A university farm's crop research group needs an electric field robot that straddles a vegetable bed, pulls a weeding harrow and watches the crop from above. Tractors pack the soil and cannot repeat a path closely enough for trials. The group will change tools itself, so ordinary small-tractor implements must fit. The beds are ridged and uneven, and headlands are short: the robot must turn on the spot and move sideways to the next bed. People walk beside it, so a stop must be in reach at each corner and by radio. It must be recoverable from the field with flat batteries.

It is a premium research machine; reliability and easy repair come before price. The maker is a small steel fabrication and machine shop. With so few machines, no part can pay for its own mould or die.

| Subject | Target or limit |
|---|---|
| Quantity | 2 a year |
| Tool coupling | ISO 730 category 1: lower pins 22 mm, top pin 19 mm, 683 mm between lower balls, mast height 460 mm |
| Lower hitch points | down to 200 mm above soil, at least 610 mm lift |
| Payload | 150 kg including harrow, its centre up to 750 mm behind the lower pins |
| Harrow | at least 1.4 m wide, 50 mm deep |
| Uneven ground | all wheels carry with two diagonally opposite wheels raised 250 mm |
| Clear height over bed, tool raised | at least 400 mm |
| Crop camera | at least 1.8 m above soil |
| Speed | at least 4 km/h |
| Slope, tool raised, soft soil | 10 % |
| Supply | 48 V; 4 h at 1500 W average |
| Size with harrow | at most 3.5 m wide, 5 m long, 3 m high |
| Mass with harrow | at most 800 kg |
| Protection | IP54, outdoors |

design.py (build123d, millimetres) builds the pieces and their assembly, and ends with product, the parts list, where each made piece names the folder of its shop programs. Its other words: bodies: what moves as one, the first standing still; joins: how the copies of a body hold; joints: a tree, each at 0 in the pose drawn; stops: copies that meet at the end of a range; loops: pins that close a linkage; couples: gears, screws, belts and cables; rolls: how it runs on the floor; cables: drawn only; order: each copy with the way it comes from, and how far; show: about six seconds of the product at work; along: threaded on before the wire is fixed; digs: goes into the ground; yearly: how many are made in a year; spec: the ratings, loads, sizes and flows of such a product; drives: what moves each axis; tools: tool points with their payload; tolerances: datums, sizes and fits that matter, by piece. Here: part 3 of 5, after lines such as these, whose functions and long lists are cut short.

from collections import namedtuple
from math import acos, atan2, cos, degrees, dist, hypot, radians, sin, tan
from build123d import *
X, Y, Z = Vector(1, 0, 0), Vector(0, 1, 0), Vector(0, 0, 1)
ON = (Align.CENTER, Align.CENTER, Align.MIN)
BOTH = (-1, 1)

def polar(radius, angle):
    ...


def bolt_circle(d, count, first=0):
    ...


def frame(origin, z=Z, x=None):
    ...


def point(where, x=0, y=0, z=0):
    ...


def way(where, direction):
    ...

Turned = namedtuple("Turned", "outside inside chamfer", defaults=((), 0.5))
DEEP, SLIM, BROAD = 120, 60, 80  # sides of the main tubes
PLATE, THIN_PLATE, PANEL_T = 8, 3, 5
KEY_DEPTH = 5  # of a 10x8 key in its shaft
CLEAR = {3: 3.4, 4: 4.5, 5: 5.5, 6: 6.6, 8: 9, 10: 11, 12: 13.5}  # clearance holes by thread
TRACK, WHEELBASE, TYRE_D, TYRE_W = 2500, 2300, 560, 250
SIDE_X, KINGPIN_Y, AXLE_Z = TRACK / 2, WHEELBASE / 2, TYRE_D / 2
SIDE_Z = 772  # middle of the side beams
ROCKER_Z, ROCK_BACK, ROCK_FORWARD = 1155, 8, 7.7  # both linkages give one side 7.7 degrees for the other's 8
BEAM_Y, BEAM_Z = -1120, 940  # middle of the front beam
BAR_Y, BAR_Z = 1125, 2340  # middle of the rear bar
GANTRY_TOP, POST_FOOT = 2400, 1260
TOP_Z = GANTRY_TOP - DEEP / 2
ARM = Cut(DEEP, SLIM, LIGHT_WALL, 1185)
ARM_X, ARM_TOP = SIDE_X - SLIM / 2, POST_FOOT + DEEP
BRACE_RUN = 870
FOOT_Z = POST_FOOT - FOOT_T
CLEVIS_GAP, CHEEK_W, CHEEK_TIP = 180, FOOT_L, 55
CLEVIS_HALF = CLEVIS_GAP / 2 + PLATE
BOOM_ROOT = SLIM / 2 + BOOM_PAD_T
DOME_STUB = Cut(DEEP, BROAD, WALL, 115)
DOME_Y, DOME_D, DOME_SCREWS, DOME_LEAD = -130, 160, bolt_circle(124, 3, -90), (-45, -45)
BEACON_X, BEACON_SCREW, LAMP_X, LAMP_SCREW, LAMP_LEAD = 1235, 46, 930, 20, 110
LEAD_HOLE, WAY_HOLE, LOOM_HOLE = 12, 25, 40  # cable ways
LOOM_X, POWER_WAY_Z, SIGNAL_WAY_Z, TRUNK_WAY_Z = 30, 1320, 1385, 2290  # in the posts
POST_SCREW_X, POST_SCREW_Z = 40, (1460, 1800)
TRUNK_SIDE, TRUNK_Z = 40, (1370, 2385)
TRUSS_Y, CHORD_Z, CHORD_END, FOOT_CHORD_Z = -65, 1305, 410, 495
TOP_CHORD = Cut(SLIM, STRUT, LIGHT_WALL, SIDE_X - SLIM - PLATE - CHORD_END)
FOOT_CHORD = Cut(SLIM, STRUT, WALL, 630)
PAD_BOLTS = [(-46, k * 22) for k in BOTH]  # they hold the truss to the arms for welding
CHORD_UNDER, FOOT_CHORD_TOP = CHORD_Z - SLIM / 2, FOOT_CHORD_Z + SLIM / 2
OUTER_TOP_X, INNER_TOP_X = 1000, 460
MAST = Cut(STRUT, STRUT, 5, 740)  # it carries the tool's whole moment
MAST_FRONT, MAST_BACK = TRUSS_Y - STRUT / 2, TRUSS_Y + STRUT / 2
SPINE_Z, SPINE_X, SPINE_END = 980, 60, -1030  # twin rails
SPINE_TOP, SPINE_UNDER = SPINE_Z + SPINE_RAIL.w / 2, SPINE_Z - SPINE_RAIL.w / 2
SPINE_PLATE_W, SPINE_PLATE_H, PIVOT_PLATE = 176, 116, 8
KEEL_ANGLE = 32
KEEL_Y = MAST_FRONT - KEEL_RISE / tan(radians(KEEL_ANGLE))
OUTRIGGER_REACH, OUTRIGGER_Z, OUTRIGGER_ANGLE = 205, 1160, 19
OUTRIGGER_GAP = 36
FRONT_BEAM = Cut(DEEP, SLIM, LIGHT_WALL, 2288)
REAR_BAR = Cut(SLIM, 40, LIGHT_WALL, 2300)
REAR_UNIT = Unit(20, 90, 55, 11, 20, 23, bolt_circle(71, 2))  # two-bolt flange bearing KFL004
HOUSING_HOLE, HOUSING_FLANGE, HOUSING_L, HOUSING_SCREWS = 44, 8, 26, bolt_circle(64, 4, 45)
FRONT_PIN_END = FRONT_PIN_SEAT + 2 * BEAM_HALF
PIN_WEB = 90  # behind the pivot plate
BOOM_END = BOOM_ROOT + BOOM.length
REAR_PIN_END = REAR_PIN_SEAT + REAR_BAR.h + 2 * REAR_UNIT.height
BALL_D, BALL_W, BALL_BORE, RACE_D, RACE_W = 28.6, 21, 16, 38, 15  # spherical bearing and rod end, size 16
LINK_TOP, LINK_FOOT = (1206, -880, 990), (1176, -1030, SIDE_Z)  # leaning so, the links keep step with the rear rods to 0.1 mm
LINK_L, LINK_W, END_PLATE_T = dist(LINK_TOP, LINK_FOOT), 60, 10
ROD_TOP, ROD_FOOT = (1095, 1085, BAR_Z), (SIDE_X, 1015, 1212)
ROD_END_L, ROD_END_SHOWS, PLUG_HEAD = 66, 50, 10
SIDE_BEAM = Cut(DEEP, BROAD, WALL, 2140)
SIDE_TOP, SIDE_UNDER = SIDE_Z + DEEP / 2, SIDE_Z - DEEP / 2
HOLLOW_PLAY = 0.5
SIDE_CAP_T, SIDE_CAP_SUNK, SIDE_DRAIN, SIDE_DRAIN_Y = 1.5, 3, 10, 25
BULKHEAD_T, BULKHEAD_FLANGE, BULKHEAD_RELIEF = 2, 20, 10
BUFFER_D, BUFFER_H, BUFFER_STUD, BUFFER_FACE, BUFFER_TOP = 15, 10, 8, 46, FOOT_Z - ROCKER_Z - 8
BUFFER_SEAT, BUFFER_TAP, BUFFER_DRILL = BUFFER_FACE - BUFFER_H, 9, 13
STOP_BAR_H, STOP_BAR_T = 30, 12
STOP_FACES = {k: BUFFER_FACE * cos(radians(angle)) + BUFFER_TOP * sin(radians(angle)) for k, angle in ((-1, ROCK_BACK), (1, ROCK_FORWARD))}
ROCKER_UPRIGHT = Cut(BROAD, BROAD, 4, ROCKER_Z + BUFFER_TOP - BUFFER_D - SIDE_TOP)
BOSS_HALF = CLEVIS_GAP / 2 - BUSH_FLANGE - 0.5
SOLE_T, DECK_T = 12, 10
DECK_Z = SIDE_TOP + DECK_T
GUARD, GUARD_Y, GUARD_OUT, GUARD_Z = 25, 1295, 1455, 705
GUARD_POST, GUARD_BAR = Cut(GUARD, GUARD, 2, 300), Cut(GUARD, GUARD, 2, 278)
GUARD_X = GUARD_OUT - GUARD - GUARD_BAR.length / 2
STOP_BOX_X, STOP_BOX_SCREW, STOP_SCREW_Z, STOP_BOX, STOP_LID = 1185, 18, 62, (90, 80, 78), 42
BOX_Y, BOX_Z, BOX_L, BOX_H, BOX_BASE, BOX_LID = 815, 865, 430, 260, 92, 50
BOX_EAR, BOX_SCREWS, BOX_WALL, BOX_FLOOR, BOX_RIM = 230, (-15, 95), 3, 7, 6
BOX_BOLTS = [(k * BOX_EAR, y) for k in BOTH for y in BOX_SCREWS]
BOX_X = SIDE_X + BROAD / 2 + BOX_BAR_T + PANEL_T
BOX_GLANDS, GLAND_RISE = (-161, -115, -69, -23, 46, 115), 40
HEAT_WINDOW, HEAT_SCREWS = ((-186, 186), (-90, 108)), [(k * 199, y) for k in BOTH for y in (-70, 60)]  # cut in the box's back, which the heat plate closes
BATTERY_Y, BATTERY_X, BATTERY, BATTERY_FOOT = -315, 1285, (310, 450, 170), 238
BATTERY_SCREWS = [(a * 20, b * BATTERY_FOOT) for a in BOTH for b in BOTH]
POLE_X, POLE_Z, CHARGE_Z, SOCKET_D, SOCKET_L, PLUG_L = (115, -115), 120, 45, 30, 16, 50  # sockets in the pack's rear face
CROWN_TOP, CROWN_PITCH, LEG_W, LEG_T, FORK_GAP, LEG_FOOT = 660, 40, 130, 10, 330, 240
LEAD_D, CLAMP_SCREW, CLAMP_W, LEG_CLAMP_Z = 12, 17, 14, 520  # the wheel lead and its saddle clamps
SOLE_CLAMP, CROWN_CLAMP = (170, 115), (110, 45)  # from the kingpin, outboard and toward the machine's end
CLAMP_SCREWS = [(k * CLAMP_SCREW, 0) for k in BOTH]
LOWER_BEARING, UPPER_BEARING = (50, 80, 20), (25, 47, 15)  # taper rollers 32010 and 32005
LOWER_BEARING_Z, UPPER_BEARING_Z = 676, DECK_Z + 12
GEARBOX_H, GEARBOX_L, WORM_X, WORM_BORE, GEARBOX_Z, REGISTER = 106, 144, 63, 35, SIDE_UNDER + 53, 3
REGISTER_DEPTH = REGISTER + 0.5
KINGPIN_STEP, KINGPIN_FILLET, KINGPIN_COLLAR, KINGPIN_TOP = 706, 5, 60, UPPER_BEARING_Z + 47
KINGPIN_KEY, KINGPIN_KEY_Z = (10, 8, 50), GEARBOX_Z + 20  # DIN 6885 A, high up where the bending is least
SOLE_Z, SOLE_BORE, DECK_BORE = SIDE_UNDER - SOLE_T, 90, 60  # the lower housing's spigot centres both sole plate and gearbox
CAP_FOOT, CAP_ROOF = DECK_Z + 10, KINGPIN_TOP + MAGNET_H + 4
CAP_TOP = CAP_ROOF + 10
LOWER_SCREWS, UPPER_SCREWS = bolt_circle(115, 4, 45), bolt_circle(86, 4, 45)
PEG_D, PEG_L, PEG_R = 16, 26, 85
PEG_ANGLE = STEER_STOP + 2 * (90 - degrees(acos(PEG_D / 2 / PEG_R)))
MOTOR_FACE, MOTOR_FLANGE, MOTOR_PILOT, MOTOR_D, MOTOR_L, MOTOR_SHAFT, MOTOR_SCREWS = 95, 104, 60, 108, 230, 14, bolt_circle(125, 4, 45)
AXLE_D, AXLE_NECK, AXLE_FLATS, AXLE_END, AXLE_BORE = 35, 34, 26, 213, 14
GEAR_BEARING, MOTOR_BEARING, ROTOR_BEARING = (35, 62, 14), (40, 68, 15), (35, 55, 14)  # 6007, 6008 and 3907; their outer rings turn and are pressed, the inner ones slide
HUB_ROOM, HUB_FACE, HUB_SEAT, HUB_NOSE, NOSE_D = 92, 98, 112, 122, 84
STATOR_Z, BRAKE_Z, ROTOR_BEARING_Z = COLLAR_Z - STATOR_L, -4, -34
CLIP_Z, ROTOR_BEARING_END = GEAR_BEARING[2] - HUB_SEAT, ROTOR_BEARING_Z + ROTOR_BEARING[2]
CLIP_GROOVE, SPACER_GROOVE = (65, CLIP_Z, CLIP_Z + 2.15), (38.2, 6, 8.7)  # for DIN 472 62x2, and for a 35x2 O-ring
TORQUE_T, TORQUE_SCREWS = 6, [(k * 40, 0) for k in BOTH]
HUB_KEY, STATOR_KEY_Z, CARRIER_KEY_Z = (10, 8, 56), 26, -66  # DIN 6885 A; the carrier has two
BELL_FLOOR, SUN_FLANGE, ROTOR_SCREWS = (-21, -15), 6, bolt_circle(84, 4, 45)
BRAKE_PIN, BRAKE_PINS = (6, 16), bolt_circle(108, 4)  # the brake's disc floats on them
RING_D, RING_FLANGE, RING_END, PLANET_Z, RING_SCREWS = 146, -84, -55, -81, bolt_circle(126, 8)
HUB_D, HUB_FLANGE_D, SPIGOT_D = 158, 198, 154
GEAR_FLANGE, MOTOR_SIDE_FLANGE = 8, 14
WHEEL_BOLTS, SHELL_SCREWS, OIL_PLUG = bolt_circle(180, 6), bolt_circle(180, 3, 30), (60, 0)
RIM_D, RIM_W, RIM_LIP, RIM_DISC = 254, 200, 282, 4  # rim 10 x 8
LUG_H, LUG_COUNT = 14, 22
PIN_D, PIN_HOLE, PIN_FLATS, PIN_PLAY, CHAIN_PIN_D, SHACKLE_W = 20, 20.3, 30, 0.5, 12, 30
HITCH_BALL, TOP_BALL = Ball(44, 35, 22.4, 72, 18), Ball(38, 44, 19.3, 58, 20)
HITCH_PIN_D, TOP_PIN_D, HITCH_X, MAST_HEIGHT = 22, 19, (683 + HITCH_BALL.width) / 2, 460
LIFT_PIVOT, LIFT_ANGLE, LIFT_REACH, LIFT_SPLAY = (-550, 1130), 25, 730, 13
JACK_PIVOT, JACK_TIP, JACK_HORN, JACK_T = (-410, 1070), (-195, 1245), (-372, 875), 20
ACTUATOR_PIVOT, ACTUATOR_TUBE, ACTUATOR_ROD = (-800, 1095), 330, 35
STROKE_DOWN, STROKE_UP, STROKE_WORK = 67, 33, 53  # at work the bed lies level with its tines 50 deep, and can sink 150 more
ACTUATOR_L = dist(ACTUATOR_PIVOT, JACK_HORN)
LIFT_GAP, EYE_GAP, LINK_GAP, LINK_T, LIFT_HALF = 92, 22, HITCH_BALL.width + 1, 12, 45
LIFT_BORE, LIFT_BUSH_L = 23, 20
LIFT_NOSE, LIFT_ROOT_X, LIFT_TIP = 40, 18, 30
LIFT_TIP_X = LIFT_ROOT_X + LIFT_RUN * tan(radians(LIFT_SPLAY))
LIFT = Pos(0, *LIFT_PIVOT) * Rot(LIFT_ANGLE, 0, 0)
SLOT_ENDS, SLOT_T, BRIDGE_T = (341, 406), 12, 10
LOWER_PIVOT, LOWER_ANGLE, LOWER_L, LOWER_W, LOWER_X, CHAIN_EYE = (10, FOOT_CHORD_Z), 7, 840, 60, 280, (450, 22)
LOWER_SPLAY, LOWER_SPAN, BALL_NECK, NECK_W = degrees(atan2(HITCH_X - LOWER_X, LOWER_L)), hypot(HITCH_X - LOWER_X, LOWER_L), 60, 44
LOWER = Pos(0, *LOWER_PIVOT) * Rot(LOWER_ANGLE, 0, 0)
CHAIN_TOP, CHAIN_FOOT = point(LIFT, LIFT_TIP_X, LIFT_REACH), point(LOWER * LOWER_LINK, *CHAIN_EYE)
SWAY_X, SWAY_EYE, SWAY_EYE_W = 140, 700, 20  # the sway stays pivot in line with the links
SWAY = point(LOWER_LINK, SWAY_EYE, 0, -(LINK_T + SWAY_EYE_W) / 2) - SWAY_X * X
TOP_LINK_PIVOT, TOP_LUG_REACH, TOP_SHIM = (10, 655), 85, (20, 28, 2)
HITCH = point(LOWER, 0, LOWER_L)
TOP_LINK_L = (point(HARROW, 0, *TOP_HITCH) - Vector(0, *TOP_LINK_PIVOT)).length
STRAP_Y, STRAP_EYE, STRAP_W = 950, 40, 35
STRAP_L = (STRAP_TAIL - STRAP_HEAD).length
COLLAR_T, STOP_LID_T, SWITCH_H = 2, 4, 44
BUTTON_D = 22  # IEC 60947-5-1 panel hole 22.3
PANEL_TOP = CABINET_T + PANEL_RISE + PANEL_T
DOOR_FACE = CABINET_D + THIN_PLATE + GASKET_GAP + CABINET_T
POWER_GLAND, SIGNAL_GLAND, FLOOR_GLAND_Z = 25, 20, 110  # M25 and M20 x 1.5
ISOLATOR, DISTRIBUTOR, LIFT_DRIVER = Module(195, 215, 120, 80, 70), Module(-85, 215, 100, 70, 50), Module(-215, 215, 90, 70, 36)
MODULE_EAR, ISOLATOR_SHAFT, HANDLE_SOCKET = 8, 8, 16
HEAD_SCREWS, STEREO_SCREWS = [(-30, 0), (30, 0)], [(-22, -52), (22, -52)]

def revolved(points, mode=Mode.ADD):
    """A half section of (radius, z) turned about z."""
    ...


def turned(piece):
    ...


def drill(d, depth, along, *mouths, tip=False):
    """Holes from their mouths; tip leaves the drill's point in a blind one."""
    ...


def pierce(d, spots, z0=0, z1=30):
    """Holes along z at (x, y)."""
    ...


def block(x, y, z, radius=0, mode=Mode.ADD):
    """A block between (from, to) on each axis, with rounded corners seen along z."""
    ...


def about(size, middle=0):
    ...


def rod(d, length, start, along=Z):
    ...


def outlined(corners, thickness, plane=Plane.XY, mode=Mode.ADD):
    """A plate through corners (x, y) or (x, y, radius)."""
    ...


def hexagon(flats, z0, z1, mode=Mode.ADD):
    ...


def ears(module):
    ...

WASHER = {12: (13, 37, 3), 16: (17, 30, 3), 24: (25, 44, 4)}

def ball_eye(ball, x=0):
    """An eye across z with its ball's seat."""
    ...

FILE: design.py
def make_rim():
    with BuildPart() as part:
        seat, half, well = RIM_D / 2, RIM_W / 2, 109
        side = [(well, 38), (well + 8, 48), (well + 9, 64), (seat, 72), (seat, half), (RIM_LIP / 2 - 3, half), (RIM_LIP / 2, half + 4), (RIM_LIP / 2, half + 9)]
        under = [(RIM_LIP / 2 - 3, half + 9), (RIM_LIP / 2 - 4, half + 3), (seat - 3, half + 3), (seat - 3, 74), (well + 6, 66), (well + 5, 50), (well - 3, 40)]
        disc = [(well - 3, -GEAR_FLANGE), (HUB_D / 2 + 0.5, -GEAR_FLANGE), (HUB_D / 2 + 0.5, -GEAR_FLANGE - RIM_DISC), (well - 3, -GEAR_FLANGE - RIM_DISC)]
        revolved(side + under + disc + [(r, -z) for r, z in (side + under)[::-1]])
        pierce(CLEAR[8], WHEEL_BOLTS, -20, 0)
        rod(9, 26, (0, well, 42), Vector(0, -0.1, 1).normalized())  # valve
    return part.part


def make_tyre():
    """22 x 10-10 with a block tread in chevrons."""
    with BuildPart() as part:
        crown, pitch, bead, wide = TYRE_D / 2, 360 / LUG_COUNT, RIM_W / 2, TYRE_W / 2
        shoulder = crown - 28 - LUG_H
        with BuildSketch(Plane.XZ) as carcass:
            with BuildLine():
                for k in BOTH:
                    Polyline((RIM_D / 2, 0), (RIM_D / 2, k * bead), (RIM_LIP / 2, k * bead))
                    ThreePointArc((RIM_LIP / 2, k * bead), (190, k * wide), (shoulder, k * (wide - 14)))
                ThreePointArc((shoulder, 14 - wide), (crown - LUG_H, 0), (shoulder, wide - 14))
            make_face()
            fillet([v for v in carcass.vertices() if abs(v.X - shoulder) < 0.01], 22)
        revolve(axis=Axis.Z)
        tread = [(crown, 42), (crown - 9, 86), (crown - 26, 118), (crown - 46, wide + 2), (crown - 74, wide + 5)]
        with BuildPart(mode=Mode.PRIVATE) as envelope:
            revolved(tread + [(r, -z) for r, z in tread[::-1]])
        lugs = []
        for side in BOTH:
            for across, ahead, length, width, angle in ((22, 0, 60, 28, 52), (68, 8.5, 44, 34, 64), (118, 14, 46, 38, 86)):
                seat = Rot(0, 0, ahead + (side + 1) * pitch / 4) * Pos(crown - 24, 0, side * across) * Rot(side * angle, 0, 0)
                lugs += [Box(56, length, width, mode=Mode.PRIVATE).moved(Rot(0, 0, k * pitch) * seat) & envelope.part for k in range(LUG_COUNT)]
        add(lugs)
        air = [(RIM_D / 2, 86), (150, 88), (190, 110), (222, 100), (240, 66), (252, 20)]
        revolved(air + [(r, -z) for r, z in air[::-1]], Mode.SUBTRACT)
    return part.part


def make_actuator():
    """About its rear pin, z toward the rod's eye, the motor on the +y side."""
    with BuildPart() as part:
        rod(40, 2 * LIFT_HALF, (-LIFT_HALF, 0, 0), X)
        block(about(60), about(36), (0, 24))
        block(about(72), (-36, 92), (24, 70), 30)
        rod(60, ACTUATOR_TUBE - 70, (0, 0, 70))
        rod(56, 120, (0, 62, 70))
        drill(PIN_D + 0.1, LIFT_GAP, X, (-LIFT_GAP / 2, 0, 0))
        pierce(ACTUATOR_ROD + 0.1, [(0, 0)], 130, ACTUATOR_TUBE)
    return part.part


def make_actuator_rod():
    with BuildPart() as part:
        start, fork, half = 130 + STROKE_DOWN, ACTUATOR_L - 82, EYE_GAP / 2 + PLATE
        rod(ACTUATOR_ROD, fork - start, (0, 0, start))
        block(about(2 * half), about(40), (fork, ACTUATOR_L))
        rod(40, 2 * half, (-half, 0, ACTUATOR_L), X)
        block(about(EYE_GAP), about(42), (fork + 12, ACTUATOR_L + 21), mode=Mode.SUBTRACT)
        drill(PIN_D + 0.1, 2 * half, X, (-half, 0, ACTUATOR_L))
    return part.part


def make_lift_chain():
    """A taut chain with a clevis at each end; origin at the upper pin."""
    with BuildPart() as part:
        drop, aside = hypot(CHAIN_FOOT.Y - CHAIN_TOP.Y, CHAIN_FOOT.Z - CHAIN_TOP.Z), CHAIN_FOOT.X - CHAIN_TOP.X
        for x, z, toward, gap in ((0, 0, -1, PLATE + 1), (aside, -drop, 1, LINK_T + 6)):
            rod(26, SHACKLE_W, (x - SHACKLE_W / 2, 0, z), X)
            block(about(SHACKLE_W, x), about(26), (z, z + toward * 48))
            block(about(gap, x), about(28), (z - toward * 14, z + toward * 36), mode=Mode.SUBTRACT)
            drill(CHAIN_PIN_D + 0.2, SHACKLE_W, X, (x - SHACKLE_W / 2, 0, z))
        start, end, count, wire = Vector(0, 0, -50), Vector(aside, 0, 50 - drop), 17, 7
        pitch = (end - start) / count
        with BuildPart(mode=Mode.PRIVATE) as link:
            with BuildSketch():
                SlotOverall(pitch.length + 2 * wire - 1, 26)
                SlotOverall(pitch.length - 1, 26 - 2 * wire, mode=Mode.SUBTRACT)
            extrude(amount=wire / 2, both=True)
            chamfer(link.edges().group_by(Axis.Z)[0] + link.edges().group_by(Axis.Z)[-1], 2)
        for k in range(count):
            add(link.part.moved(frame(start + pitch * (k + 0.5), Y if k % 2 else Y.cross(pitch), pitch)))
    return part.part


def turnbuckle(length, shank, barrel, start, stop):
    """Two threaded shanks, their lock nuts and the barrel, along x."""
    rod(shank, stop - start, (start, 0, 0), X)
    rod(barrel, length - 260, (130, 0, 0), X)
    for x in (118, length - 130):
        rod(barrel + 6, 12, (x, 0, 0), X)


def make_top_link():
    with BuildPart() as part:
        turnbuckle(TOP_LINK_L, 18, 34, 22, TOP_LINK_L - 22)
        rod(10, 110, (TOP_LINK_L / 2, 0, -55))
        for x in (0, TOP_LINK_L):
            ball_eye(TOP_BALL, x)
    return part.part


def make_sway_stay():
    """From its ball to the eye that lies against the lower link."""
    with BuildPart() as part:
        turnbuckle(SWAY.length, 16, 26, 25, SWAY.length - 12)
        ball_eye(HITCH_BALL._replace(eye_d=60))
        lean = SWAY.get_angle(Y) - LOWER_SPLAY
        with Locations(Pos(SWAY.length, 0, 0) * Rot(0, lean, 0)):
            Cylinder(20, SWAY_EYE_W)
            Cylinder(CLEAR[12] / 2, SWAY_EYE_W, mode=Mode.SUBTRACT)
    return part.part


def make_strap():
    with BuildPart() as part:
        block((60, STRAP_L - 60), about(STRAP_W), (0.5, 2.5))
        for x, k in ((0, 1), (STRAP_L, -1)):
            outlined([(x - k * 15, -13, 10), (x + k * 70, -STRAP_W / 2 - 3, 4), (x + k * 70, STRAP_W / 2 + 3, 4), (x - k * 15, 13, 10)], THIN_PLATE)
        pierce(CLEAR[10], [(0, 0), (STRAP_L, 0)])
    return part.part


def make_ratchet():
    with BuildPart() as part:
        outlined([(100, -23, 4), (240, -23, 8), (240, 23, 8), (100, 23, 4)], 24, Plane.XY.offset(2.5))
        block((150, 228), about(34), (10, 27), 3, Mode.SUBTRACT)
        rod(20, 54, (126, -27, 16), Y)
    return part.part


# ================================================================ bought electrics
def make_battery():
    """Its foot has two sets of holes, so that it stands outboard on either side beam with its sockets to the rear."""
    with BuildPart() as part:
        x, y, z = BATTERY
        block(about(x), about(y), (0, z), 10)
        block(about(150), about(2 * BATTERY_FOOT + 20), (0, 3), 4)
        pierce(CLEAR[6], [(a + k * (BATTERY_X - SIDE_X), b) for k in BOTH for a, b in BATTERY_SCREWS])
        for across, up in [(pole, POLE_Z) for pole in POLE_X] + [(POLE_X[0], CHARGE_Z)]:  # two poles, and the charging socket
            rod(SOCKET_D, SOCKET_L, (across, y / 2, up), Y)
        rod(14, SOCKET_L, (POLE_X[1], y / 2, CHARGE_Z), Y)  # CAN
    return part.part


def make_pack_plug():
    with BuildPart() as part:
        turned(Turned([(38, -12, 6), (28, 6, 30), (20, 30, PLUG_L)], (), 1))
        pierce(SOCKET_D, [(0, 0)], -12, 0)
    return part.part


def make_module(module, finned=False):
    with BuildPart() as part:
        block(about(module.w), about(module.h), (0, module.depth), 3)
        for x, y in ears(module._replace(x=0, y=0)):
            block(about(14, x), about(2 * MODULE_EAR + 2, y - (y > 0) * 4 + 2), (0, 3), 2)
        pierce(CLEAR[4], ears(module._replace(x=0, y=0)))
        if finned:
            for k in range(1, int(module.w // 14)):
                block(about(7, 14 * k - module.w / 2), about(module.h), (module.depth - 6, module.depth), mode=Mode.SUBTRACT)
        else:
            block(about(module.w - 12), about(module.h / 2), (module.depth - 2, module.depth), 2, Mode.SUBTRACT)
    return part.part

def make_isolator():
    """Its shaft reaches through the door."""
    with BuildPart() as part:
        add(make_module(ISOLATOR))
        block(about(ISOLATOR_SHAFT), about(ISOLATOR_SHAFT), (0, DOOR_FACE + HANDLE_SOCKET - PANEL_TOP))
    return part.part


def make_isolator_handle():
    with BuildPart() as part:
        Cylinder(30, 10, align=ON)
        block(about(16), (-22, 40), (10, 32), 6)
        block(about(ISOLATOR_SHAFT - 0.01), about(ISOLATOR_SHAFT - 0.01), (0, HANDLE_SOCKET + 1), mode=Mode.SUBTRACT)
    return part.part


def make_driver_box():
    with BuildPart() as part:
        block(about(BOX_L), about(BOX_H), (0, BOX_BASE), 22)
        block(about(BOX_L + 2 * BOX_RIM), about(BOX_H + 2 * BOX_RIM), (BOX_BASE - 5, BOX_BASE), 22 + BOX_RIM)
        block(about(2 * BOX_EAR + 26), (BOX_SCREWS[0] - 14, BOX_SCREWS[1] + 14), (0, 5), 6)
        for x in BOX_GLANDS:
            rod(26, 18, (x, -BOX_H / 2, GLAND_RISE), -Y)
        block(about(BOX_L - 2 * BOX_WALL), about(BOX_H - 2 * BOX_WALL), (BOX_FLOOR, BOX_BASE), 22 - BOX_WALL, Mode.SUBTRACT)
        block(*HEAT_WINDOW, (0, BOX_FLOOR), 4, Mode.SUBTRACT)
        drill(15, 24, Y, *[(x, -BOX_H / 2 - 18, GLAND_RISE) for x in BOX_GLANDS])
        pierce(CLEAR[6], BOX_BOLTS, 0, 5)
        pierce(CLEAR[4], HEAT_SCREWS, 0, BOX_FLOOR)
    return part.part


def make_box_lid():
    with BuildPart() as part:
        block(about(BOX_L), about(BOX_H), (0, BOX_LID), 22)
        fillet(part.edges().group_by(Axis.Z)[-1], 10)
        block(about(BOX_L + 2 * BOX_RIM), about(BOX_H + 2 * BOX_RIM), (0, 5), 22 + BOX_RIM)
        end = BOX_L / 2 - 11
        swell = [(-end, 60), (-150, 62, 60), (0, 134, 190), (150, 62, 60), (end, 60)]
        outlined(swell + [(-x, -y, *r) for x, y, *r in swell], 10, Plane.XY.offset(BOX_LID))
        pierce(80, [(0, 0)], BOX_LID + 8, BOX_LID + 10)
        block(about(BOX_L - 2 * BOX_WALL), about(BOX_H - 2 * BOX_WALL), (0, BOX_LID - 7), 22 - BOX_WALL, Mode.SUBTRACT)
    return part.part


def make_box_latch():
    """Hooks over the rims of box and lid; x points away from the box."""
    with BuildPart() as part:
        block((0.5 - BOX_RIM, 4), about(100), (-9, 9))
        block((0, 4), about(70), (-36, -9))
        block((-BOX_RIM, 0), about(100), (-5, 5), mode=Mode.SUBTRACT)
    return part.part


def make_stop_box():
    with BuildPart() as part:
        x, y, z = STOP_BOX
        block(about(x), (0, y), (0, z), 6)
        block(about(x - 8), (14, y - 4), (4, z), 3, Mode.SUBTRACT)
        drill(5, 12, Y, *[(k * STOP_BOX_SCREW, 0, STOP_SCREW_Z) for k in BOTH])
        rod(20, 14, (0, y / 2, 0), -Z)  # gland
        pierce(7, [(0, y / 2)], -14, 4)
    return part.part


def make_stop_box_lid():
    with BuildPart() as part:
        x, y, z = STOP_BOX
        block(about(x), (0, y), (z, z + STOP_LID), 6)
        fillet(part.edges().group_by(Axis.Z)[-1], 4)
        block(about(x - 8), (14, y - 4), (z, z + STOP_LID - STOP_LID_T), 3, Mode.SUBTRACT)
        pierce(BUTTON_D + 0.3, [(0, y / 2)], z, z + STOP_LID)
    return part.part


def make_stop_button():
    with BuildPart() as part:
        revolved([(0, -16), (BUTTON_D / 2, -16), (BUTTON_D / 2, 0), (15, 0), (15, 10), (11, 10), (11, 16), (20, 18), (20, 26), (15, 31), (0, 33)])
    return part.part


def make_stop_switch():
    with BuildPart() as part:
        block(about(42), about(32), (0, SWITCH_H), 3)
        pierce(BUTTON_D, [(0, 0)], 0, 16)
    return part.part


def make_beacon_base():
    with BuildPart() as part:
        revolved([(0, 0), (55, 0), (55, 10), (44, 42), (41, 50), (0, 50)])
        pierce(CLEAR[6], bolt_circle(2 * BEACON_SCREW, 2), 0, 8)
        pierce(12, bolt_circle(2 * BEACON_SCREW, 2), 8, 50)
        pierce(24, [(0, 0)], 0, 4)
    return part.part


def make_beacon_lens():
    with BuildPart() as part:
        ribs = [spot for z in range(60, 140, 16) for spot in ((39.5 - z / 50, z), (38.5 - z / 50, z + 8))]
        revolved([(34, 50), (39.5, 50), *ribs, (36, 150), (32, 160), (22, 165), (0, 166), (0, 163), (30, 157), (33, 140)])
    return part.part


def make_work_lamp():
    """About its bracket under the top beam; z points ahead, y up."""
    with BuildPart() as part:
        block(about(118), about(92, 28), (SLIM / 2 + 14, SLIM / 2 + 58), 24)
        for k in range(-3, 4):
            block(about(6, 14 * k), about(70, 28), (SLIM / 2 + 2, SLIM / 2 + 14))
        block(about(64), (-3, 0), (-12, SLIM / 2 + 14))
        drill(CLEAR[6], 3, -Y, *[(k * LAMP_SCREW, 0, 0) for k in BOTH])
    return part.part


def make_lamp_lens():
    with BuildPart() as part:
        block(about(98), about(72, 28), (SLIM / 2 + 58, SLIM / 2 + 63), 18)
        fillet(part.edges().group_by(Axis.Z)[-1], 3)
    return part.part


def make_dome_camera():
    with BuildPart() as part:
        with BuildSketch(Plane.XZ):
            with BuildLine():
                Polyline((0, -240), (0, 0), (80, 0), (80, -24), (75, -28), (75, -88), (64, -102), (46, -106), (46, -168), (43, -170), (43, -197))
                RadiusArc((43, -197), (0, -240), 43)
            make_face()
        revolve(axis=Axis.Z)
        pierce(6, DOME_SCREWS, -12, 0)
    return part.part


def make_head_camera():
    with BuildPart() as part:
        block(about(78), (-24, 28), (0, 84), 8)
        block(about(84), (28, 31), (8, 112))
        rod(34, 14, (0, 2, 84))
        pierce(22, [(0, 2)], 95, 98)
        pierce(5, HEAD_SCREWS, 0, 12)
    return part.part


STEREO_TILT = Pos(0, -56, 44) * Rot(20, 0, 0)


def make_stereo_camera():
    with BuildPart() as part:
        block(about(60), (-64, -40), (0, 46), 4)
        with Locations(STEREO_TILT):
            Box(230, 34, 36, align=ON)
        pierce(5, STEREO_SCREWS, 0, 12)
    return part.part


def make_stereo_window():
    with BuildPart() as part:
        block(about(230), about(34), (36, 44), 6)
        pierce(18, [(k * 80, 0) for k in BOTH], 42, 44)
    return part.part


def make_antenna():
    with BuildPart() as part:
        revolved([(0, -14), (8, -14), (8, 0), (34, 0), (34, 6), (26, 16), (0, 20)])
    return part.part


def make_gland(d):
    with BuildPart() as part:
        turned(Turned([(d, -12, 0), (d + 3, 0, 32)], (), 1))
        hexagon(d + 5, 0, 6)
        hexagon(d + 5, 12, 24)
        pierce(d - 10, [(0, 0)], -12, 32)
    return part.part


def make_gland_nut(d):
    with BuildPart() as part:
        hexagon(d + 7, 0, 6)
        pierce(d, [(0, 0)])
    return part.part


def make_grommet(hole, depth=5, wall=2, oversize=0.2):
    """Its retaining lip is left out."""
    with BuildPart() as part:
        turned(Turned([(hole + oversize, -depth, 0), (hole + 6, 0, 2)], [(hole - 2 * wall, -depth, 2)]))
    return part.part


def make_entry_seal(hole, wires=(), spots=()):
    """A grommet that is closed but for a hole that grips each cable."""
    with BuildPart() as part:
        turned(Turned([(hole + 1.2, -5 if wires else -4, 0), (hole + 6, 0, 2)]))
        for d, spot in zip(wires, spots):
            pierce(d, [spot], -5, 2)
    return part.part


def make_vent():
    with BuildPart() as part:
        turned(Turned([(SIGNAL_GLAND, -12, 0), (SIGNAL_GLAND + 2, 0, 14)], (), 1))
        hexagon(SIGNAL_GLAND + 5, 0, 6)
        pierce(10, [(0, 0)], -12, 8)
    return part.part


def make_trunking():
    """Against the near post, in that post's axes."""
    with BuildPart() as part:
        face, z = -SLIM / 2, [level - POST_FOOT for level in TRUNK_Z]
        block(about(TRUNK_SIDE, POST_SCREW_X), (face - 25, face), z, 2)
        block(about(TRUNK_SIDE - 4, POST_SCREW_X), (face - 23, face - 2), (z[0], z[1] - 2), mode=Mode.SUBTRACT)
        drill(CLEAR[6], 2, -Y, *[(POST_SCREW_X, face, level - POST_FOOT) for level in POST_SCREW_Z])
        drill(13, 2, Y, *[(POST_SCREW_X, face - 25, level - POST_FOOT) for level in POST_SCREW_Z])
        drill(WAY_HOLE + 7, 2, -Y, (POST_SCREW_X, face, TRUNK_WAY_Z - POST_FOOT))
    return part.part


# ================================================================ where each copy stands, what joins it, and when it goes in
PLACES, BODIES, JOINS, OPEN_GROUPS = {}, {"gantry": []}, [], [[]]
SIDES = {"near": -1, "far": 1}
CORNERS = {f"{side} {end}": (s, t) for side, s in SIDES.items() for end, t in (("front", -1), ("rear", 1))}


def place(piece, body, *spots):
    names = []
    for spot in spots:
        PLACES.setdefault(piece, []).append(spot)
        names.append(f"{piece}-{len(PLACES[piece])}")
    BODIES.setdefault(body, []).extend(names)
    return names


def put(names, direction=None, travel=200, **how):
    source = {"from": tuple(Vector(direction).normalized()), "travel": travel} if direction is not None else {}
    OPEN_GROUPS[-1].append({"put": list(names), **source, **how})
    return names


def fit(piece, body, *spots, along=Z, travel=200):
    """Places copies, and brings them in along an axis of their own."""
    batches = {}
    for name, spot in zip(names := place(piece, body, *spots), spots):
        batches.setdefault(tuple(round(v, 5) for v in way(spot, along)), []).append(name)
    for direction, batch in batches.items():
        put(batch, direction, travel)
    return names


def screw(piece, body, where, spots, z, flip=False, travel=70):
    """Screws whose heads bear at z, at spots (x, y) of where."""
    return fit(piece, body, *[where * Pos(x, y, z) * Rot(180 * flip, 0, 0) for x, y in spots], travel=travel)


def join(how, these, *others):
    JOINS.extend([a, b, how] for a in these for names in others for b in names)
    return these


def weld(these, *others):  # MAG fillets on steel, TIG on aluminium
    return join("weld", these, *others)


def rivet(wall, body, face, spots, piece="Rivet nut"):
    """Blind rivet nuts, set in a thin wall after painting."""
    join("crimp", screw(piece, body, face, spots, 0, travel=25), wall)


def begin():
    OPEN_GROUPS.append([])


def end(name):
    steps = OPEN_GROUPS.pop()
    OPEN_GROUPS[-1].append({"group": name, "steps": steps})
    return ["@" + name]


def flat_on(x, y, z, thickness=PLATE):
    """For a plate in a plane across x, centred on x; its own x and y run along y and z."""
    return frame((x - thickness / 2, y, z), X, Y)


def lug_pair(gap, x, y, z, toward=1, thickness=PLATE):
    """For two lugs whose noses point along y."""
    return [frame((x + k * (gap + thickness) / 2 + toward * thickness / 2, y, z), -toward * X, Z) for k in BOTH]


def bolt_up(piece, body, seat, grip, washer="Pin washer", nut="Pin nut", thread=12):
    """A pivot bolt whose head bears at seat, with its washer and lock nut."""
    fit(piece, body, seat, along=-Z, travel=grip + 60)
    fit(washer, body, seat * Pos(0, 0, grip), travel=2 * thread + 2)
    fit(nut, body, seat * Pos(0, 0, grip + WASHER[thread][2]), travel=2 * thread)


def pin(piece, body, centre, gap, side=1):
    """A pivot bolt along x through a pair of lugs."""
    grip = gap + 2 * PLATE
    bolt_up(piece, body, frame(Vector(centre) + side * grip / 2 * X, -side * X), grip)


def pad_frame(s):
    return frame((s * (CHORD_END + TOP_CHORD.length), TRUSS_Y, CHORD_Z), s * X, Y)


def weld_gantry():
    body = "gantry"
    top = put(place("Top beam", body, frame((-SIDE_X, 0, TOP_Z), X, Z)))
    weld(fit("Cable bush", body, *[frame((0, k * SLIM / 2, TOP_Z), -k * Y) for k in BOTH], along=-Z), top)
    arms = {}
    for side, s in SIDES.items():
        post = weld(put(place(f"{side.title()} post", body, frame((s * SIDE_X, 0, POST_FOOT), Z, s * X)), -Z), top)
        arms[s] = weld(fit("Arm" if s < 0 else "Cabinet arm", body, frame((s * ARM_X, -SLIM / 2, POST_FOOT + DEEP / 2), -Y, Z)), post)
        weld(fit("Brace", body, frame((s * ARM_X, -SLIM / 2, ARM_TOP + BRACE_RUN), -Y - Z, Z - Y), along=X), post, arms[s])
        foot = weld(fit("Foot plate", body, Pos(s * SIDE_X, 0, FOOT_Z), along=-Z), post)
        cheeks = weld(fit("Clevis cheek", body, *[flat_on(s * SIDE_X + k * (CLEVIS_GAP + PLATE) / 2, 0, ROCKER_Z) for k in BOTH], along=-Y), foot)
        weld(fit("Stop bar", body, *[frame((s * SIDE_X, k * y, FOOT_Z - STOP_BAR_H / 2), k * Y, X) for k, y in STOP_FACES.items()]), foot, cheeks)
        rivet(arms[s], body, pad_frame(s) * Pos(0, 0, PLATE) * Rot(180, 0, 0), PAD_BOLTS, "Large rivet nut")
    pad = weld(fit("Boom pad", body, frame((0, SLIM / 2, TOP_Z), Y, Z)), top)
    boom = weld(fit("Boom", body, frame((0, BOOM_ROOT, TOP_Z), Y, Z)), pad)
    begin()
    plate = put(place("Boom plate", body, frame((0, BOOM_END, BAR_Z), Y, X)))
    weld(fit("Rear pin", body, frame((0, BOOM_END + PLATE, BAR_Z), Y, X)), plate)
    put(end("boom end"), Y)
    weld(plate, boom)
    stub = weld(fit("Dome stub", body, frame((0, -SLIM / 2, TOP_Z), -Y, Z)), top)
    weld(fit("Stub plate", body, frame((0, -SLIM / 2 - DOME_STUB.length, TOP_Z), -Y, Z)), stub)
    weld(fit("Dome plate", body, DOME, along=-Z), stub)

    begin()
    chord = put(place("Foot chord", body, frame((-FOOT_CHORD.length / 2, TRUSS_Y, FOOT_CHORD_Z), X, Z)))
    mast = weld(fit("Mast", body, Pos(0, TRUSS_Y, FOOT_CHORD_TOP)), chord)
    weld(fit("Mast cap", body, Pos(0, TRUSS_Y, FOOT_CHORD_TOP + MAST.length)), mast)
    pads = {}
    for s in BOTH:
        weld(fit("Chord cap", body, frame((s * FOOT_CHORD.length / 2, TRUSS_Y, FOOT_CHORD_Z), s * X, Z)), chord)
        slope = Z - s * X
        outer = weld(put(place("Outer diagonal", body, frame((s * OUTER_TOP_X, TRUSS_Y, CHORD_UNDER), -Z - s * X, slope)), Z), chord)
        inner = weld(put(place("Inner diagonal", body, frame((s * INNER_TOP_X, TRUSS_Y, CHORD_UNDER), -Z - s * X, slope)), Y), mast)
        upper = weld(fit("Top chord", body, frame((s * CHORD_END, TRUSS_Y, CHORD_Z), s * X, Z), along=X), outer, inner)
        weld(fit("Chord cap", body, frame((s * CHORD_END, TRUSS_Y, CHORD_Z), -s * X, Z)), upper)
        pads[s] = weld(fit("Chord pad", body, pad_frame(s)), upper)
        weld(fit("Link lug", body, *[spot for x in (SWAY_X, LOWER_X) for spot in lug_pair(LINK_GAP, s * x, *LOWER_PIVOT)], along=Y), chord)
    weld(fit("Mast lug", body, *lug_pair(MAST.w, 0, *TOP_LINK_PIVOT), along=Y), mast)
    run, rise = polar(1, OUTRIGGER_ANGLE)
    root = OUTRIGGER_GAP / 2 - 1 + OUTRIGGER_REACH * rise / run
    struts = weld(put(place("Outrigger", body, *[frame((0, MAST_BACK, OUTRIGGER_Z + k * root), (0, run, -k * rise), (0, rise, k * run)) for k in BOTH]), Y), mast)
    weld(fit("Outrigger eye", body, flat_on(0, MAST_BACK + OUTRIGGER_REACH, OUTRIGGER_Z), along=X), struts)
    plate = weld(fit("Spine plate", body, frame((0, MAST_FRONT, SPINE_Z), -Y, X)), mast)
    rails = weld(fit("Spine rail", body, *[frame((s * SPINE_X, MAST_FRONT - PLATE, SPINE_Z), -Y, Z) for s in BOTH]), plate)
    shoe = weld(fit("Spine plate", body, Pos(0, KEEL_Y, SPINE_UNDER - PLATE), along=-Z), rails)
    run, rise = polar(1, KEEL_ANGLE)
    weld(put(place("Keel", body, frame((0, MAST_FRONT, FOOT_CHORD_Z), (0, -run, rise), (0, rise, run))), X), chord, shoe)
    web = weld(fit("Pin web", body, frame((0, SPINE_END + PIN_WEB, BEAM_Z), -Y, X), along=Y), rails)
    nose = weld(fit("Pivot plate", body, frame((0, SPINE_END, BEAM_Z), -Y, X)), rails)
    weld(fit("Front pin", body, frame((0, SPINE_END - PIVOT_PLATE, BEAM_Z), -Y, X)), nose, web)
    for s, rail in zip(BOTH, rails):
        weld(fit("Lift cheek", body, flat_on(s * (LIFT_GAP + PLATE) / 2, 0, 0), along=Y), [rail])
    put(end("truss"), -Y, 1500)
    for s in BOTH:
        screw("Pad bolt, thread lock", body, pad_frame(s), PAD_BOLTS, 0, flip=True)
        weld(pads[s], arms[s])
    for s, arm in arms.items():
        join("press", fit("Arm plug", body, frame((s * ARM_X, -SLIM / 2 - ARM.length, POST_FOOT + DEEP / 2), -Y, Z)), arm)


def corner_frame(s, t):
    """At the foot of a kingpin; y points away from the middle of the side beam."""
    return frame((s * SIDE_X, t * KINGPIN_Y, 0), Z, t * X)


def corner_point(s, t, x, y, z):
    """From the foot of a kingpin: x outboard, y toward the machine's end."""
    return s * (SIDE_X + x), t * (KINGPIN_Y + y), z


def corner_plate(s, t, z, thickness):
    """For a plate that lies on z, turned over where that puts its +x outboard."""
    return corner_frame(s, t) * (Pos(0, 0, z) if s == t else Pos(0, 0, z + thickness) * Rot(0, 180, 0))


def hub_frame(s, t):
    return frame((s * SIDE_X, t * KINGPIN_Y, AXLE_Z), s * X, s * Y)


def gearbox_frame(s, t):
    """Turned over where that puts the worm outboard."""
    return corner_frame(s, t) * Pos(0, 0, GEARBOX_Z) * Rot(0, 90 * (1 - s * t), 0)


def motor_frame(s, t):
    return gearbox_frame(s, t) * frame((WORM_X, MOTOR_FACE, 0), Y, X)


def box_frame(s, t):
    return frame((s * BOX_X, t * BOX_Y, BOX_Z), s * X, s * Y)


def stop_box_frame(s, t):
    return frame((s * STOP_BOX_X, t * (GUARD_Y + GUARD / 2), DECK_Z + GUARD / 2 - STOP_SCREW_Z), Z, t * X)


def build_wheel(corner, s, t):
    hub, fork, wheel, rotor = hub_frame(s, t), corner + " fork", corner + " wheel", corner + " rotor"
    key_at = lambda z, side: hub * frame((0, side * (AXLE_D / 2 - KEY_DEPTH), z), side * Y, Z)
    begin()
    axle = put(place("Axle", fork, hub))
    join("press", fit("Stator key", fork, key_at(STATOR_KEY_Z, 1)), axle)
    fit("Wheel stator", fork, hub * Pos(0, 0, STATOR_Z), along=-Z, travel=300)
    put(place("Wheel brake", fork, hub) + place("Brake disc", rotor, hub), -s * X, 300)
    begin()
    bell = put(place("Rotor bell", rotor, hub))
    seat = hub * Pos(0, 0, ROTOR_BEARING_Z)
    inner, outer = put(place("Rotor bearing inner", fork, seat) + place("Rotor bearing outer", rotor, seat), -s * X)
    join("press", [outer], bell)
    join("press", screw("Brake pin", rotor, hub, BRAKE_PINS, BELL_FLOOR[0], travel=120), bell)
    join("glue", fit("Wheel magnet ring", rotor, hub * Pos(0, 0, STATOR_Z)), bell)
    put(end(corner + " rotor"), -s * X, 300)
    join("press", fit("Carrier key", fork, *[key_at(CARRIER_KEY_Z, side) for side in BOTH]), axle)
    fit("Reducer sun", rotor, hub, along=-Z)
    screw("Rotor screw, thread lock", rotor, hub, ROTOR_SCREWS, BELL_FLOOR[0] - SUN_FLANGE, flip=True)
    put(place("Reducer planet carrier", fork, hub) + place("Reducer ring", wheel, hub), -s * X, 300)
    for name, k, z in (("Gear", -1, -HUB_SEAT), ("Motor", 1, HUB_SEAT - MOTOR_BEARING[2])):
        begin()
        half = put(place(name + " shell", wheel, hub))
        inner, outer = put(place(name + " bearing inner", fork, hub * Pos(0, 0, z)) + place(name + " bearing outer", wheel, hub * Pos(0, 0, z)), -k * s * X)
        join("press", [outer], half)
        join("press", fit(name + " shell seal", wheel, hub * frame((0, 0, k * HUB_NOSE), -k * Z), along=-Z, travel=30), half)
        if k < 0:
            join("snap", fit("Hub circlip", wheel, hub * Pos(0, 0, CLIP_Z)), half)
            fit("Hub O-ring", wheel, hub * Pos(0, 0, 0.8))
        put(end(f"{corner} {name.lower()} shell"), k * s * X, 350)
    screw("Ring screw, thread lock", wheel, hub, RING_SCREWS, -HUB_FACE, flip=True)
    screw("Shell screw, thread lock", wheel, hub, SHELL_SCREWS, MOTOR_SIDE_FLANGE)
    begin()
    seat = hub * frame((0, 0, -HUB_SEAT), -Z)
    put(place("Axle spacer", fork, seat))
    fit("Spacer O-ring", fork, seat * Pos(0, 0, sum(SPACER_GROOVE[1:]) / 2), along=-Z, travel=20)
    put(end(corner + " spacer"), -s * X)
    put(place("Rim", wheel, hub) + place("Tyre", wheel, frame(point(hub), X, -Z)), -s * X, 400)
    screw("Wheel bolt, thread lock", wheel, hub, WHEEL_BOLTS, -GEAR_FLANGE - RIM_DISC, flip=True, travel=150)
    screw("Oil plug, thread lock", wheel, hub, [OIL_PLUG], HUB_FACE)
    put(end(corner + " wheel"), -Z, 700)
    for k in BOTH:
        seat = frame((s * SIDE_X + k * (FORK_GAP / 2 + LEG_T), t * KINGPIN_Y, AXLE_Z), k * X, Y)
        fit("Torque plate", fork, seat)
        fit("Axle nut", fork, seat * Pos(0, 0, TORQUE_T))
        screw("Torque screw, thread lock", fork, seat, TORQUE_SCREWS, TORQUE_T)
    join("press", fit("Lead seal", fork, hub * Pos(0, 0, AXLE_END), travel=20), axle)
    for body, seat in ((fork, frame(corner_point(s, t, *CROWN_CLAMP, CROWN_TOP), Z, X)),
                       (fork, frame(corner_point(s, t, FORK_GAP / 2 + LEG_T, 0, LEG_CLAMP_Z), s * X, Y)),
                       (corner.split()[0] + " side", frame(corner_point(s, t, *SOLE_CLAMP, SOLE_Z), -Z, X))):
        fit("Lead clamp", body, seat, travel=15)
        screw("Clamp screw, nylon patch", body, seat, CLAMP_SCREWS, 1.5, travel=15)


def build_corner(side, corner, s, t):
    here, gearbox, fork, worm = corner_frame(s, t), gearbox_frame(s, t), corner + " fork", corner + " worm"
    begin()
    case, wheel, shaft = put(place("Steering gearbox", side, gearbox) + place("Worm wheel", fork, gearbox)
                             + place("Worm", worm, gearbox * frame((WORM_X, 0, 0), Y, X)))
    fit("Gearbox gasket", side, here * Pos(0, 0, GEARBOX_Z + GEARBOX_H / 2 - REGISTER_DEPTH), travel=40)
    put(end(corner + " gearbox"), -s * X, 400)
    for level, size, spot, seal, k in (("Lower", LOWER_BEARING, Pos(0, 0, LOWER_BEARING_Z), Pos(0, 0, LOWER_BEARING_Z - 9), -1),
                                       ("Upper", UPPER_BEARING, Pos(0, 0, UPPER_BEARING_Z + UPPER_BEARING[2]) * Rot(180, 0, 0), Pos(0, 0, SIDE_TOP + 2), 1)):
        begin()
        housing = put(place(level + " housing", side, here))
        cone, cup = put(place(level + " cone", fork, here * spot) + place(level + " cup", side, here * spot), k * Z)
        join("press", [cup], housing)
        join("press", fit(level + " seal", side, here * seal, along=-Z), housing)
        put(end(f"{corner} {level.lower()} bearing"), k * Z)
    screw("Housing screw, thread lock", side, here, LOWER_SCREWS, SOLE_Z - 12, flip=True)
    begin()
    kingpin = put(place("Kingpin", fork, here))
    crowns = []
    for z in (CROWN_TOP - PLATE, CROWN_TOP - PLATE - CROWN_PITCH):
        crowns += weld(put(place("Crown plate", fork, corner_plate(s, t, z, PLATE)), -Z), kingpin)
    weld(fit("Fork leg", fork, *[frame((s * SIDE_X + k * FORK_GAP / 2, t * KINGPIN_Y, AXLE_Z), k * X, k * Y) for k in BOTH]), crowns)
    weld(fit("Stop peg", fork, *[here * Pos(*polar(PEG_R, k * PEG_ANGLE - 90), CROWN_TOP) for k in BOTH]), crowns[:1])
    join("press", fit("Kingpin key", fork, here * frame((0, WORM_BORE / 2 - KEY_DEPTH, KINGPIN_KEY_Z), Y, Z)), kingpin)
    put(end(corner + " fork"), -Z, 400)
    fit("Kingpin nut", fork, here * Pos(0, 0, UPPER_BEARING_Z + UPPER_BEARING[2]))
    fit("Encoder magnet", fork, here * Pos(0, 0, KINGPIN_TOP))
    fit("Encoder cap", side, here)
    screw("Cap screw, thread lock", side, here, UPPER_SCREWS, CAP_FOOT + 6)
    fit("Steering encoder", side, here * Pos(0, 0, CAP_TOP))
    motor = motor_frame(s, t)
    put(place("Steering motor", side, motor) + place("Steering motor shaft", worm, motor), t * Y, 300)
    screw("Motor screw, thread lock", side, motor, MOTOR_SCREWS, 10, travel=40)
    build_wheel(corner, s, t)


def build_side(name, s):
    body = name + " side"
    begin()
    beam = put(place("Side beam", body, frame((s * SIDE_X, -SIDE_BEAM.length / 2, SIDE_Z), Y, Z)))
    on_floor = SIDE_Z - HOLLOW_PLAY / 2  # bulkhead and caps stand on the beam's lower wall
    weld(fit("Side beam bulkhead", body, frame((s * SIDE_X, -BULKHEAD_FLANGE / 2, on_floor), Y, Z), travel=SIDE_BEAM.length / 2 + BULKHEAD_FLANGE), beam)
    weld(fit("Side beam cap", body, *[frame((s * SIDE_X, t * (SIDE_BEAM.length / 2 - SIDE_CAP_SUNK - SIDE_CAP_T), on_floor), t * Y, Z) for t in BOTH]), beam)
    weld(fit("Link boss", body, frame(rod_point(LINK_FOOT, s) + s * BALL_W / 2 * X, -s * X)), beam)
    upright = weld(fit("Rocker upright", body, Pos(s * SIDE_X, 0, SIDE_TOP)), beam)
    boss = weld(fit("Rocker boss", body, frame((s * SIDE_X, 0, ROCKER_Z), X)), upright)
    cap = Pos(s * SIDE_X, 0, SIDE_TOP + ROCKER_UPRIGHT.length)
    weld(fit("Buffer plate", body, cap), upright)
    for t in BOTH:
        here = corner_frame(s, t)
        sole = weld(put(place("Sole plate", body, corner_plate(s, t, SOLE_Z, SOLE_T)), -Z), beam)
        weld(fit("Stop peg", body, here * Pos(0, -PEG_R, SOLE_Z - PEG_L), along=-Z), sole)
        deck = weld(fit("Deck plate", body, here * Pos(0, 0, SIDE_TOP)), beam)
        weld(fit("Box bar", body, *[frame((s * (SIDE_X + BROAD / 2), t * BOX_Y + k * BOX_EAR, BOX_Z), s * X, s * Y) for k in BOTH]), beam)
        begin()
        bars = put(place("Guard bar", body, *[frame((s * (GUARD_X - GUARD_BAR.length / 2), t * GUARD_Y, z), s * X, Z) for z in (DECK_Z + GUARD / 2, GUARD_Z + GUARD_POST.length - GUARD / 2)]))
        weld(fit("Guard post", body, *[frame((s * GUARD_X + k * (GUARD_BAR.length + GUARD) / 2, t * GUARD_Y, GUARD_Z), Z, k * X) for k in BOTH], along=X), bars)
        put(end(f"{name} guard {t}"), Z, 400)
        weld(bars[:1], deck)
    weld(fit("Rod upright", body, Pos(s * SIDE_X, ROD_FOOT[1], DECK_Z)), deck)
    join("press", fit("Pivot bush", body, *[frame((s * SIDE_X + k * BOSS_HALF, 0, ROCKER_Z), k * X) for k in BOTH]), boss)
    fit("Buffer", body, *[cap * frame((0, k * BUFFER_SEAT, BUFFER_D / 2), k * Y) for k in BOTH], travel=30)
    for corner, (side, t) in CORNERS.items():
        if side == s:
            build_corner(body, corner, s, t)
    put(end(body), -Z, 1400)
    bolt_up("Rocker pin", "gantry", frame((s * (SIDE_X + CLEVIS_HALF), 0, ROCKER_Z), -s * X), 2 * CLEVIS_HALF, "Pivot washer", "Rocker nut", 24)


def build_front_beam():
    body = "front beam"
    begin()
    beam = put(place("Front beam", body, frame((-FRONT_BEAM.length / 2, BEAM_Y, BEAM_Z), X, Z)))
    for s in BOTH:
        plate = weld(put(place("Beam end plate", body, flat_on(s * (FRONT_BEAM.length + END_PLATE_T) / 2, BEAM_Y, BEAM_Z, END_PLATE_T)), s * X), beam)
        weld(fit("Ball boss", body, frame(rod_point(LINK_TOP, s) - s * BALL_W / 2 * X, s * X)), plate)
    for k in BOTH:
        seat = frame((0, BEAM_Y + k * SLIM / 2, BEAM_Z), k * Y, X)
        rivet(beam, body, seat, HOUSING_SCREWS)
        housing = fit("Beam housing", body, seat)
        join("press", fit("Pivot bush", body, seat * Pos(0, 0, HOUSING_L)), housing)
        screw("Flange screw, nylon patch", body, seat, HOUSING_SCREWS, HOUSING_FLANGE)
    put(end(body), -Y, 400)
    seat = frame((0, SPINE_END - PIVOT_PLATE - FRONT_PIN_END, BEAM_Z), -Y)
    fit("Pivot washer", "gantry", seat)
    fit("Beam nut", "gantry", seat * Pos(0, 0, WASHER[24][2]))


def build_beam_links():
    for side, s in SIDES.items():
        top, foot = rod_point(LINK_TOP, s), rod_point(LINK_FOOT, s)
        up = (top - foot).normalized()
        across = (X - up * up.dot(X)).normalized()
        begin()
        link = put(place("Beam link", side + " link", frame((top + foot - across * RACE_W) / 2, across, up)))
        seats = [("front beam", frame(top, s * X)), (side + " side", frame(foot, -s * X))]
        for owner, seat in seats:
            ball, race = put(place("Link ball", owner, seat) + place("Link race", side + " link", frame(point(seat), across)), across)
            join("press", [race], link)  # the rims of the bore are also peened over the race
        put(end(side + " link"), path=[tuple(up.cross(X) * 70), (-s * 300, 0, 0)])
        for (owner, seat), travel in zip(seats, (60, 300)):
            fit("Link screw, thread lock", owner, seat * Pos(0, 0, BALL_W / 2), travel=travel)


def build_rear_bar():
    body = "rear bar"
    begin()
    bar = put(place("Rear bar", body, frame((-REAR_BAR.length / 2, BAR_Y, BAR_Z), X, Z)))
    weld(fit("Ball boss", body, *[frame((s * ROD_TOP[0], ROD_TOP[1] + BALL_W / 2, BAR_Z), -Y) for s in BOTH]), bar)
    join("press", fit("Bar plug", body, *[frame((s * REAR_BAR.length / 2, BAR_Y, BAR_Z), s * X, Z) for s in BOTH]), bar)
    for k in BOTH:
        seat = frame((0, BAR_Y + k * REAR_BAR.h / 2, BAR_Z), k * Y, X)
        rivet(bar, body, seat, REAR_UNIT.screws, "Large rivet nut")
        put(place("Bar bearing housing", body, seat) + place("Bar bearing ring", "gantry", seat), k * Y)
        screw("Cap screw, thread lock", body, seat, REAR_UNIT.screws, REAR_UNIT.flange)
        if k < 0:
            fit("Bar spacer", "gantry", seat * Pos(0, 0, 3) * Rot(180, 0, 0))
    put(end(body), Y)
    seat = frame((0, BOOM_END + PLATE + REAR_PIN_END, BAR_Z), Y)
    fit("Bolt washer", "gantry", seat)
    fit("Bolt nut", "gantry", seat * Pos(0, 0, WASHER[16][2]))
    for side, s in SIDES.items():
        top, foot, own, holder = rod_point(ROD_TOP, s), rod_point(ROD_FOOT, s), side + " rod", side + " side"
        down = (foot - top).normalized()
        across = (Y - down * down.dot(Y)).normalized()
        begin()
        tube = put(place("Drop rod", own, frame(top + down * (ROD_END_SHOWS + PLUG_HEAD), down)))
        ends = ((top, down, body), (foot, -down, holder))
        for centre, inward, owner in ends:
            weld(fit("Rod plug", own, frame(centre + inward * (ROD_END_SHOWS + PLUG_HEAD), -inward)), tube)
        for centre, inward, owner in ends:
            begin()
            put(place("Rod end", own, frame(centre, across, inward)) + place("Rod end ball", owner, frame(centre, Y)))
            fit("Rod nut", own, frame(centre + inward * (ROD_END_SHOWS - BALL_BORE / 2), inward, across))
            put(end(f"{side} rod end on {owner}"), -inward)
        put(end(own), path=[(0, -8, 0), (0, 0, 200), (0, -400, 0)])
        fit("Rod bolt, thread lock", body, frame(top - Y * BALL_W / 2, -Y))
        for k in BOTH:
            seat = frame(foot + k * Y * BALL_W / 2, k * Y)
            fit("Ball sleeve", holder, seat, travel=60)
            fit("Bolt washer", holder, seat * Pos(0, 0, 20), travel=60)
        fit("Foot bolt", holder, frame(foot - Y * (BALL_W / 2 + 20 + WASHER[16][2]), -Y))
        fit("Bolt nut", holder, frame(foot + Y * (BALL_W / 2 + 20 + WASHER[16][2]), Y))


def rod_point(spot, s):
    return Vector(s * spot[0], *spot[1:])


def lift_boss(body, pivot):
    return fit("Lift boss", body, frame((0, *pivot), X))


def lift_bushes(body, pivot, boss):
    join("press", fit("Lift bush", body, *[frame((k * (LIFT_HALF - LIFT_BUSH_L), *pivot), k * X) for k in BOTH]), boss)


def shackle(body, centre, s):
    fit("Shackle bolt", body, frame(centre + s * SHACKLE_W / 2 * X, s * X), travel=60)
    fit("Pin nut", body, frame(centre - s * SHACKLE_W / 2 * X, -s * X), travel=40)

def build_lift():
    put(place("Lift actuator", "actuator", ACTUATOR) + place("Lift actuator rod", "actuator rod", ACTUATOR), Z, 500)
    pin("Cheek pin", "gantry", (0, *ACTUATOR_PIVOT), LIFT_GAP)
    begin()
    arm = put(place("Jack arm", "jack arm", flat_on(0, *JACK_PIVOT, JACK_T)))
    lift_bushes("jack arm", JACK_PIVOT, weld(lift_boss("jack arm", JACK_PIVOT), arm))
    put(end("jack arm"), Z, 500)
    pin("Cheek pin", "gantry", (0, *JACK_PIVOT), LIFT_GAP)
    pin("Eye pin", "actuator rod", (0, *JACK_HORN), EYE_GAP)
    body = "lift frame"
    begin()
    nose = put(place("Nose plate", body, LIFT * frame((0, LIFT_NOSE, 0), Y, X)))
    lugs = weld(fit("Nose lug", body, *[LIFT * spot for spot in lug_pair(50, 0, 0, 0, -1)], along=Y), nose)
    boss = weld(lift_boss(body, LIFT_PIVOT), lugs)
    run, aside = polar(1, LIFT_SPLAY)
    arms = weld(put(place("Lift arm", body, *[LIFT * frame((s * LIFT_ROOT_X, LIFT_NOSE + PLATE, 0), (s * aside, run, 0), (-s * run, aside, 0)) for s in BOTH]), way(LIFT, Y)), nose)
    bridge = weld(fit("Lift bridge", body, LIFT * Pos(0, 0, SLIM / 2)), arms)
    weld(fit("Slot lug", body, *[LIFT * flat_on(k * (EYE_GAP + SLOT_T) / 2, 0, 0, SLOT_T) for k in BOTH], along=-Y), bridge)
    for s, arm in zip(BOTH, arms):
        cap = weld(fit("Lift arm cap", body, LIFT * frame((s * LIFT_TIP_X, LIFT_REACH - LIFT_TIP - PANEL_T, 0), Y, X)), [arm])
        weld(fit("Chain lug", body, LIFT * frame((s * LIFT_TIP_X + PLATE / 2, LIFT_REACH, 0), -X, Z), along=Y), cap)
    lift_bushes(body, LIFT_PIVOT, boss)
    put(end(body), Z, 500)
    pin("Cheek pin", "gantry", (0, *LIFT_PIVOT), LIFT_GAP)
    grip = EYE_GAP + 2 * SLOT_T
    seat = frame((grip / 2, *JACK_TIP), X, way(LIFT, Y))
    slider = fit("Slot pin", "jack arm", seat, travel=grip + 25)
    join("snap", fit("Circlip", "jack arm", seat * frame((0, 0, -grip - PIN_PLAY), -Z), travel=20), slider)
    for side, s in SIDES.items():
        body, pivot = side + " lower link", Vector(s * LOWER_X, *LOWER_PIVOT)
        along = (HITCH + s * HITCH_X * X - pivot).normalized()
        link = frame(pivot, along.cross(way(LOWER, Z)), along)
        top, foot = rod_point(tuple(CHAIN_TOP), s), rod_point(tuple(CHAIN_FOOT), s)
        put(place("Lift chain", side + " chain", frame(top, Vector(0, top.Y - foot.Y, top.Z - foot.Z), s * X)), way(LIFT, Y), 200)
        shackle(side + " chain", top, s)
        begin()
        bar = put(place("Lower link", body, link * Pos(0, 0, -LINK_T / 2)))
        for seat in (link, link * Pos(LOWER_SPAN, 0, 0) * Rot(0, 0, 180)):
            eye, ball = put(place("Ball end", body, seat) + place("Hitch ball", body, frame(point(seat), X)), way(seat, -X), 50)
            weld([eye], bar)
        put(end(body), way(LOWER, -Z))
        pin("Link pin", "gantry", pivot, LINK_GAP, s)
        shackle(side + " chain", foot, s)
        root, along = Vector(s * SWAY_X, *LOWER_PIVOT), rod_point(tuple(way(LOWER, SWAY)), s)
        put(place("Sway stay", body, frame(root, along.cross(s * way(LOWER, Z)), along)) + place("Sway stay ball", body, frame(root, X)), way(LOWER, -Z))
        pin("Link pin", "gantry", root, LINK_GAP, -s)
        fit("Shackle bolt", body, link * frame((SWAY_EYE, 0, s * LINK_T / 2), s * Z), travel=60)
        fit("Pin nut", body, link * frame((SWAY_EYE, 0, -s * (LINK_T / 2 + SWAY_EYE_W)), -s * Z), travel=40)
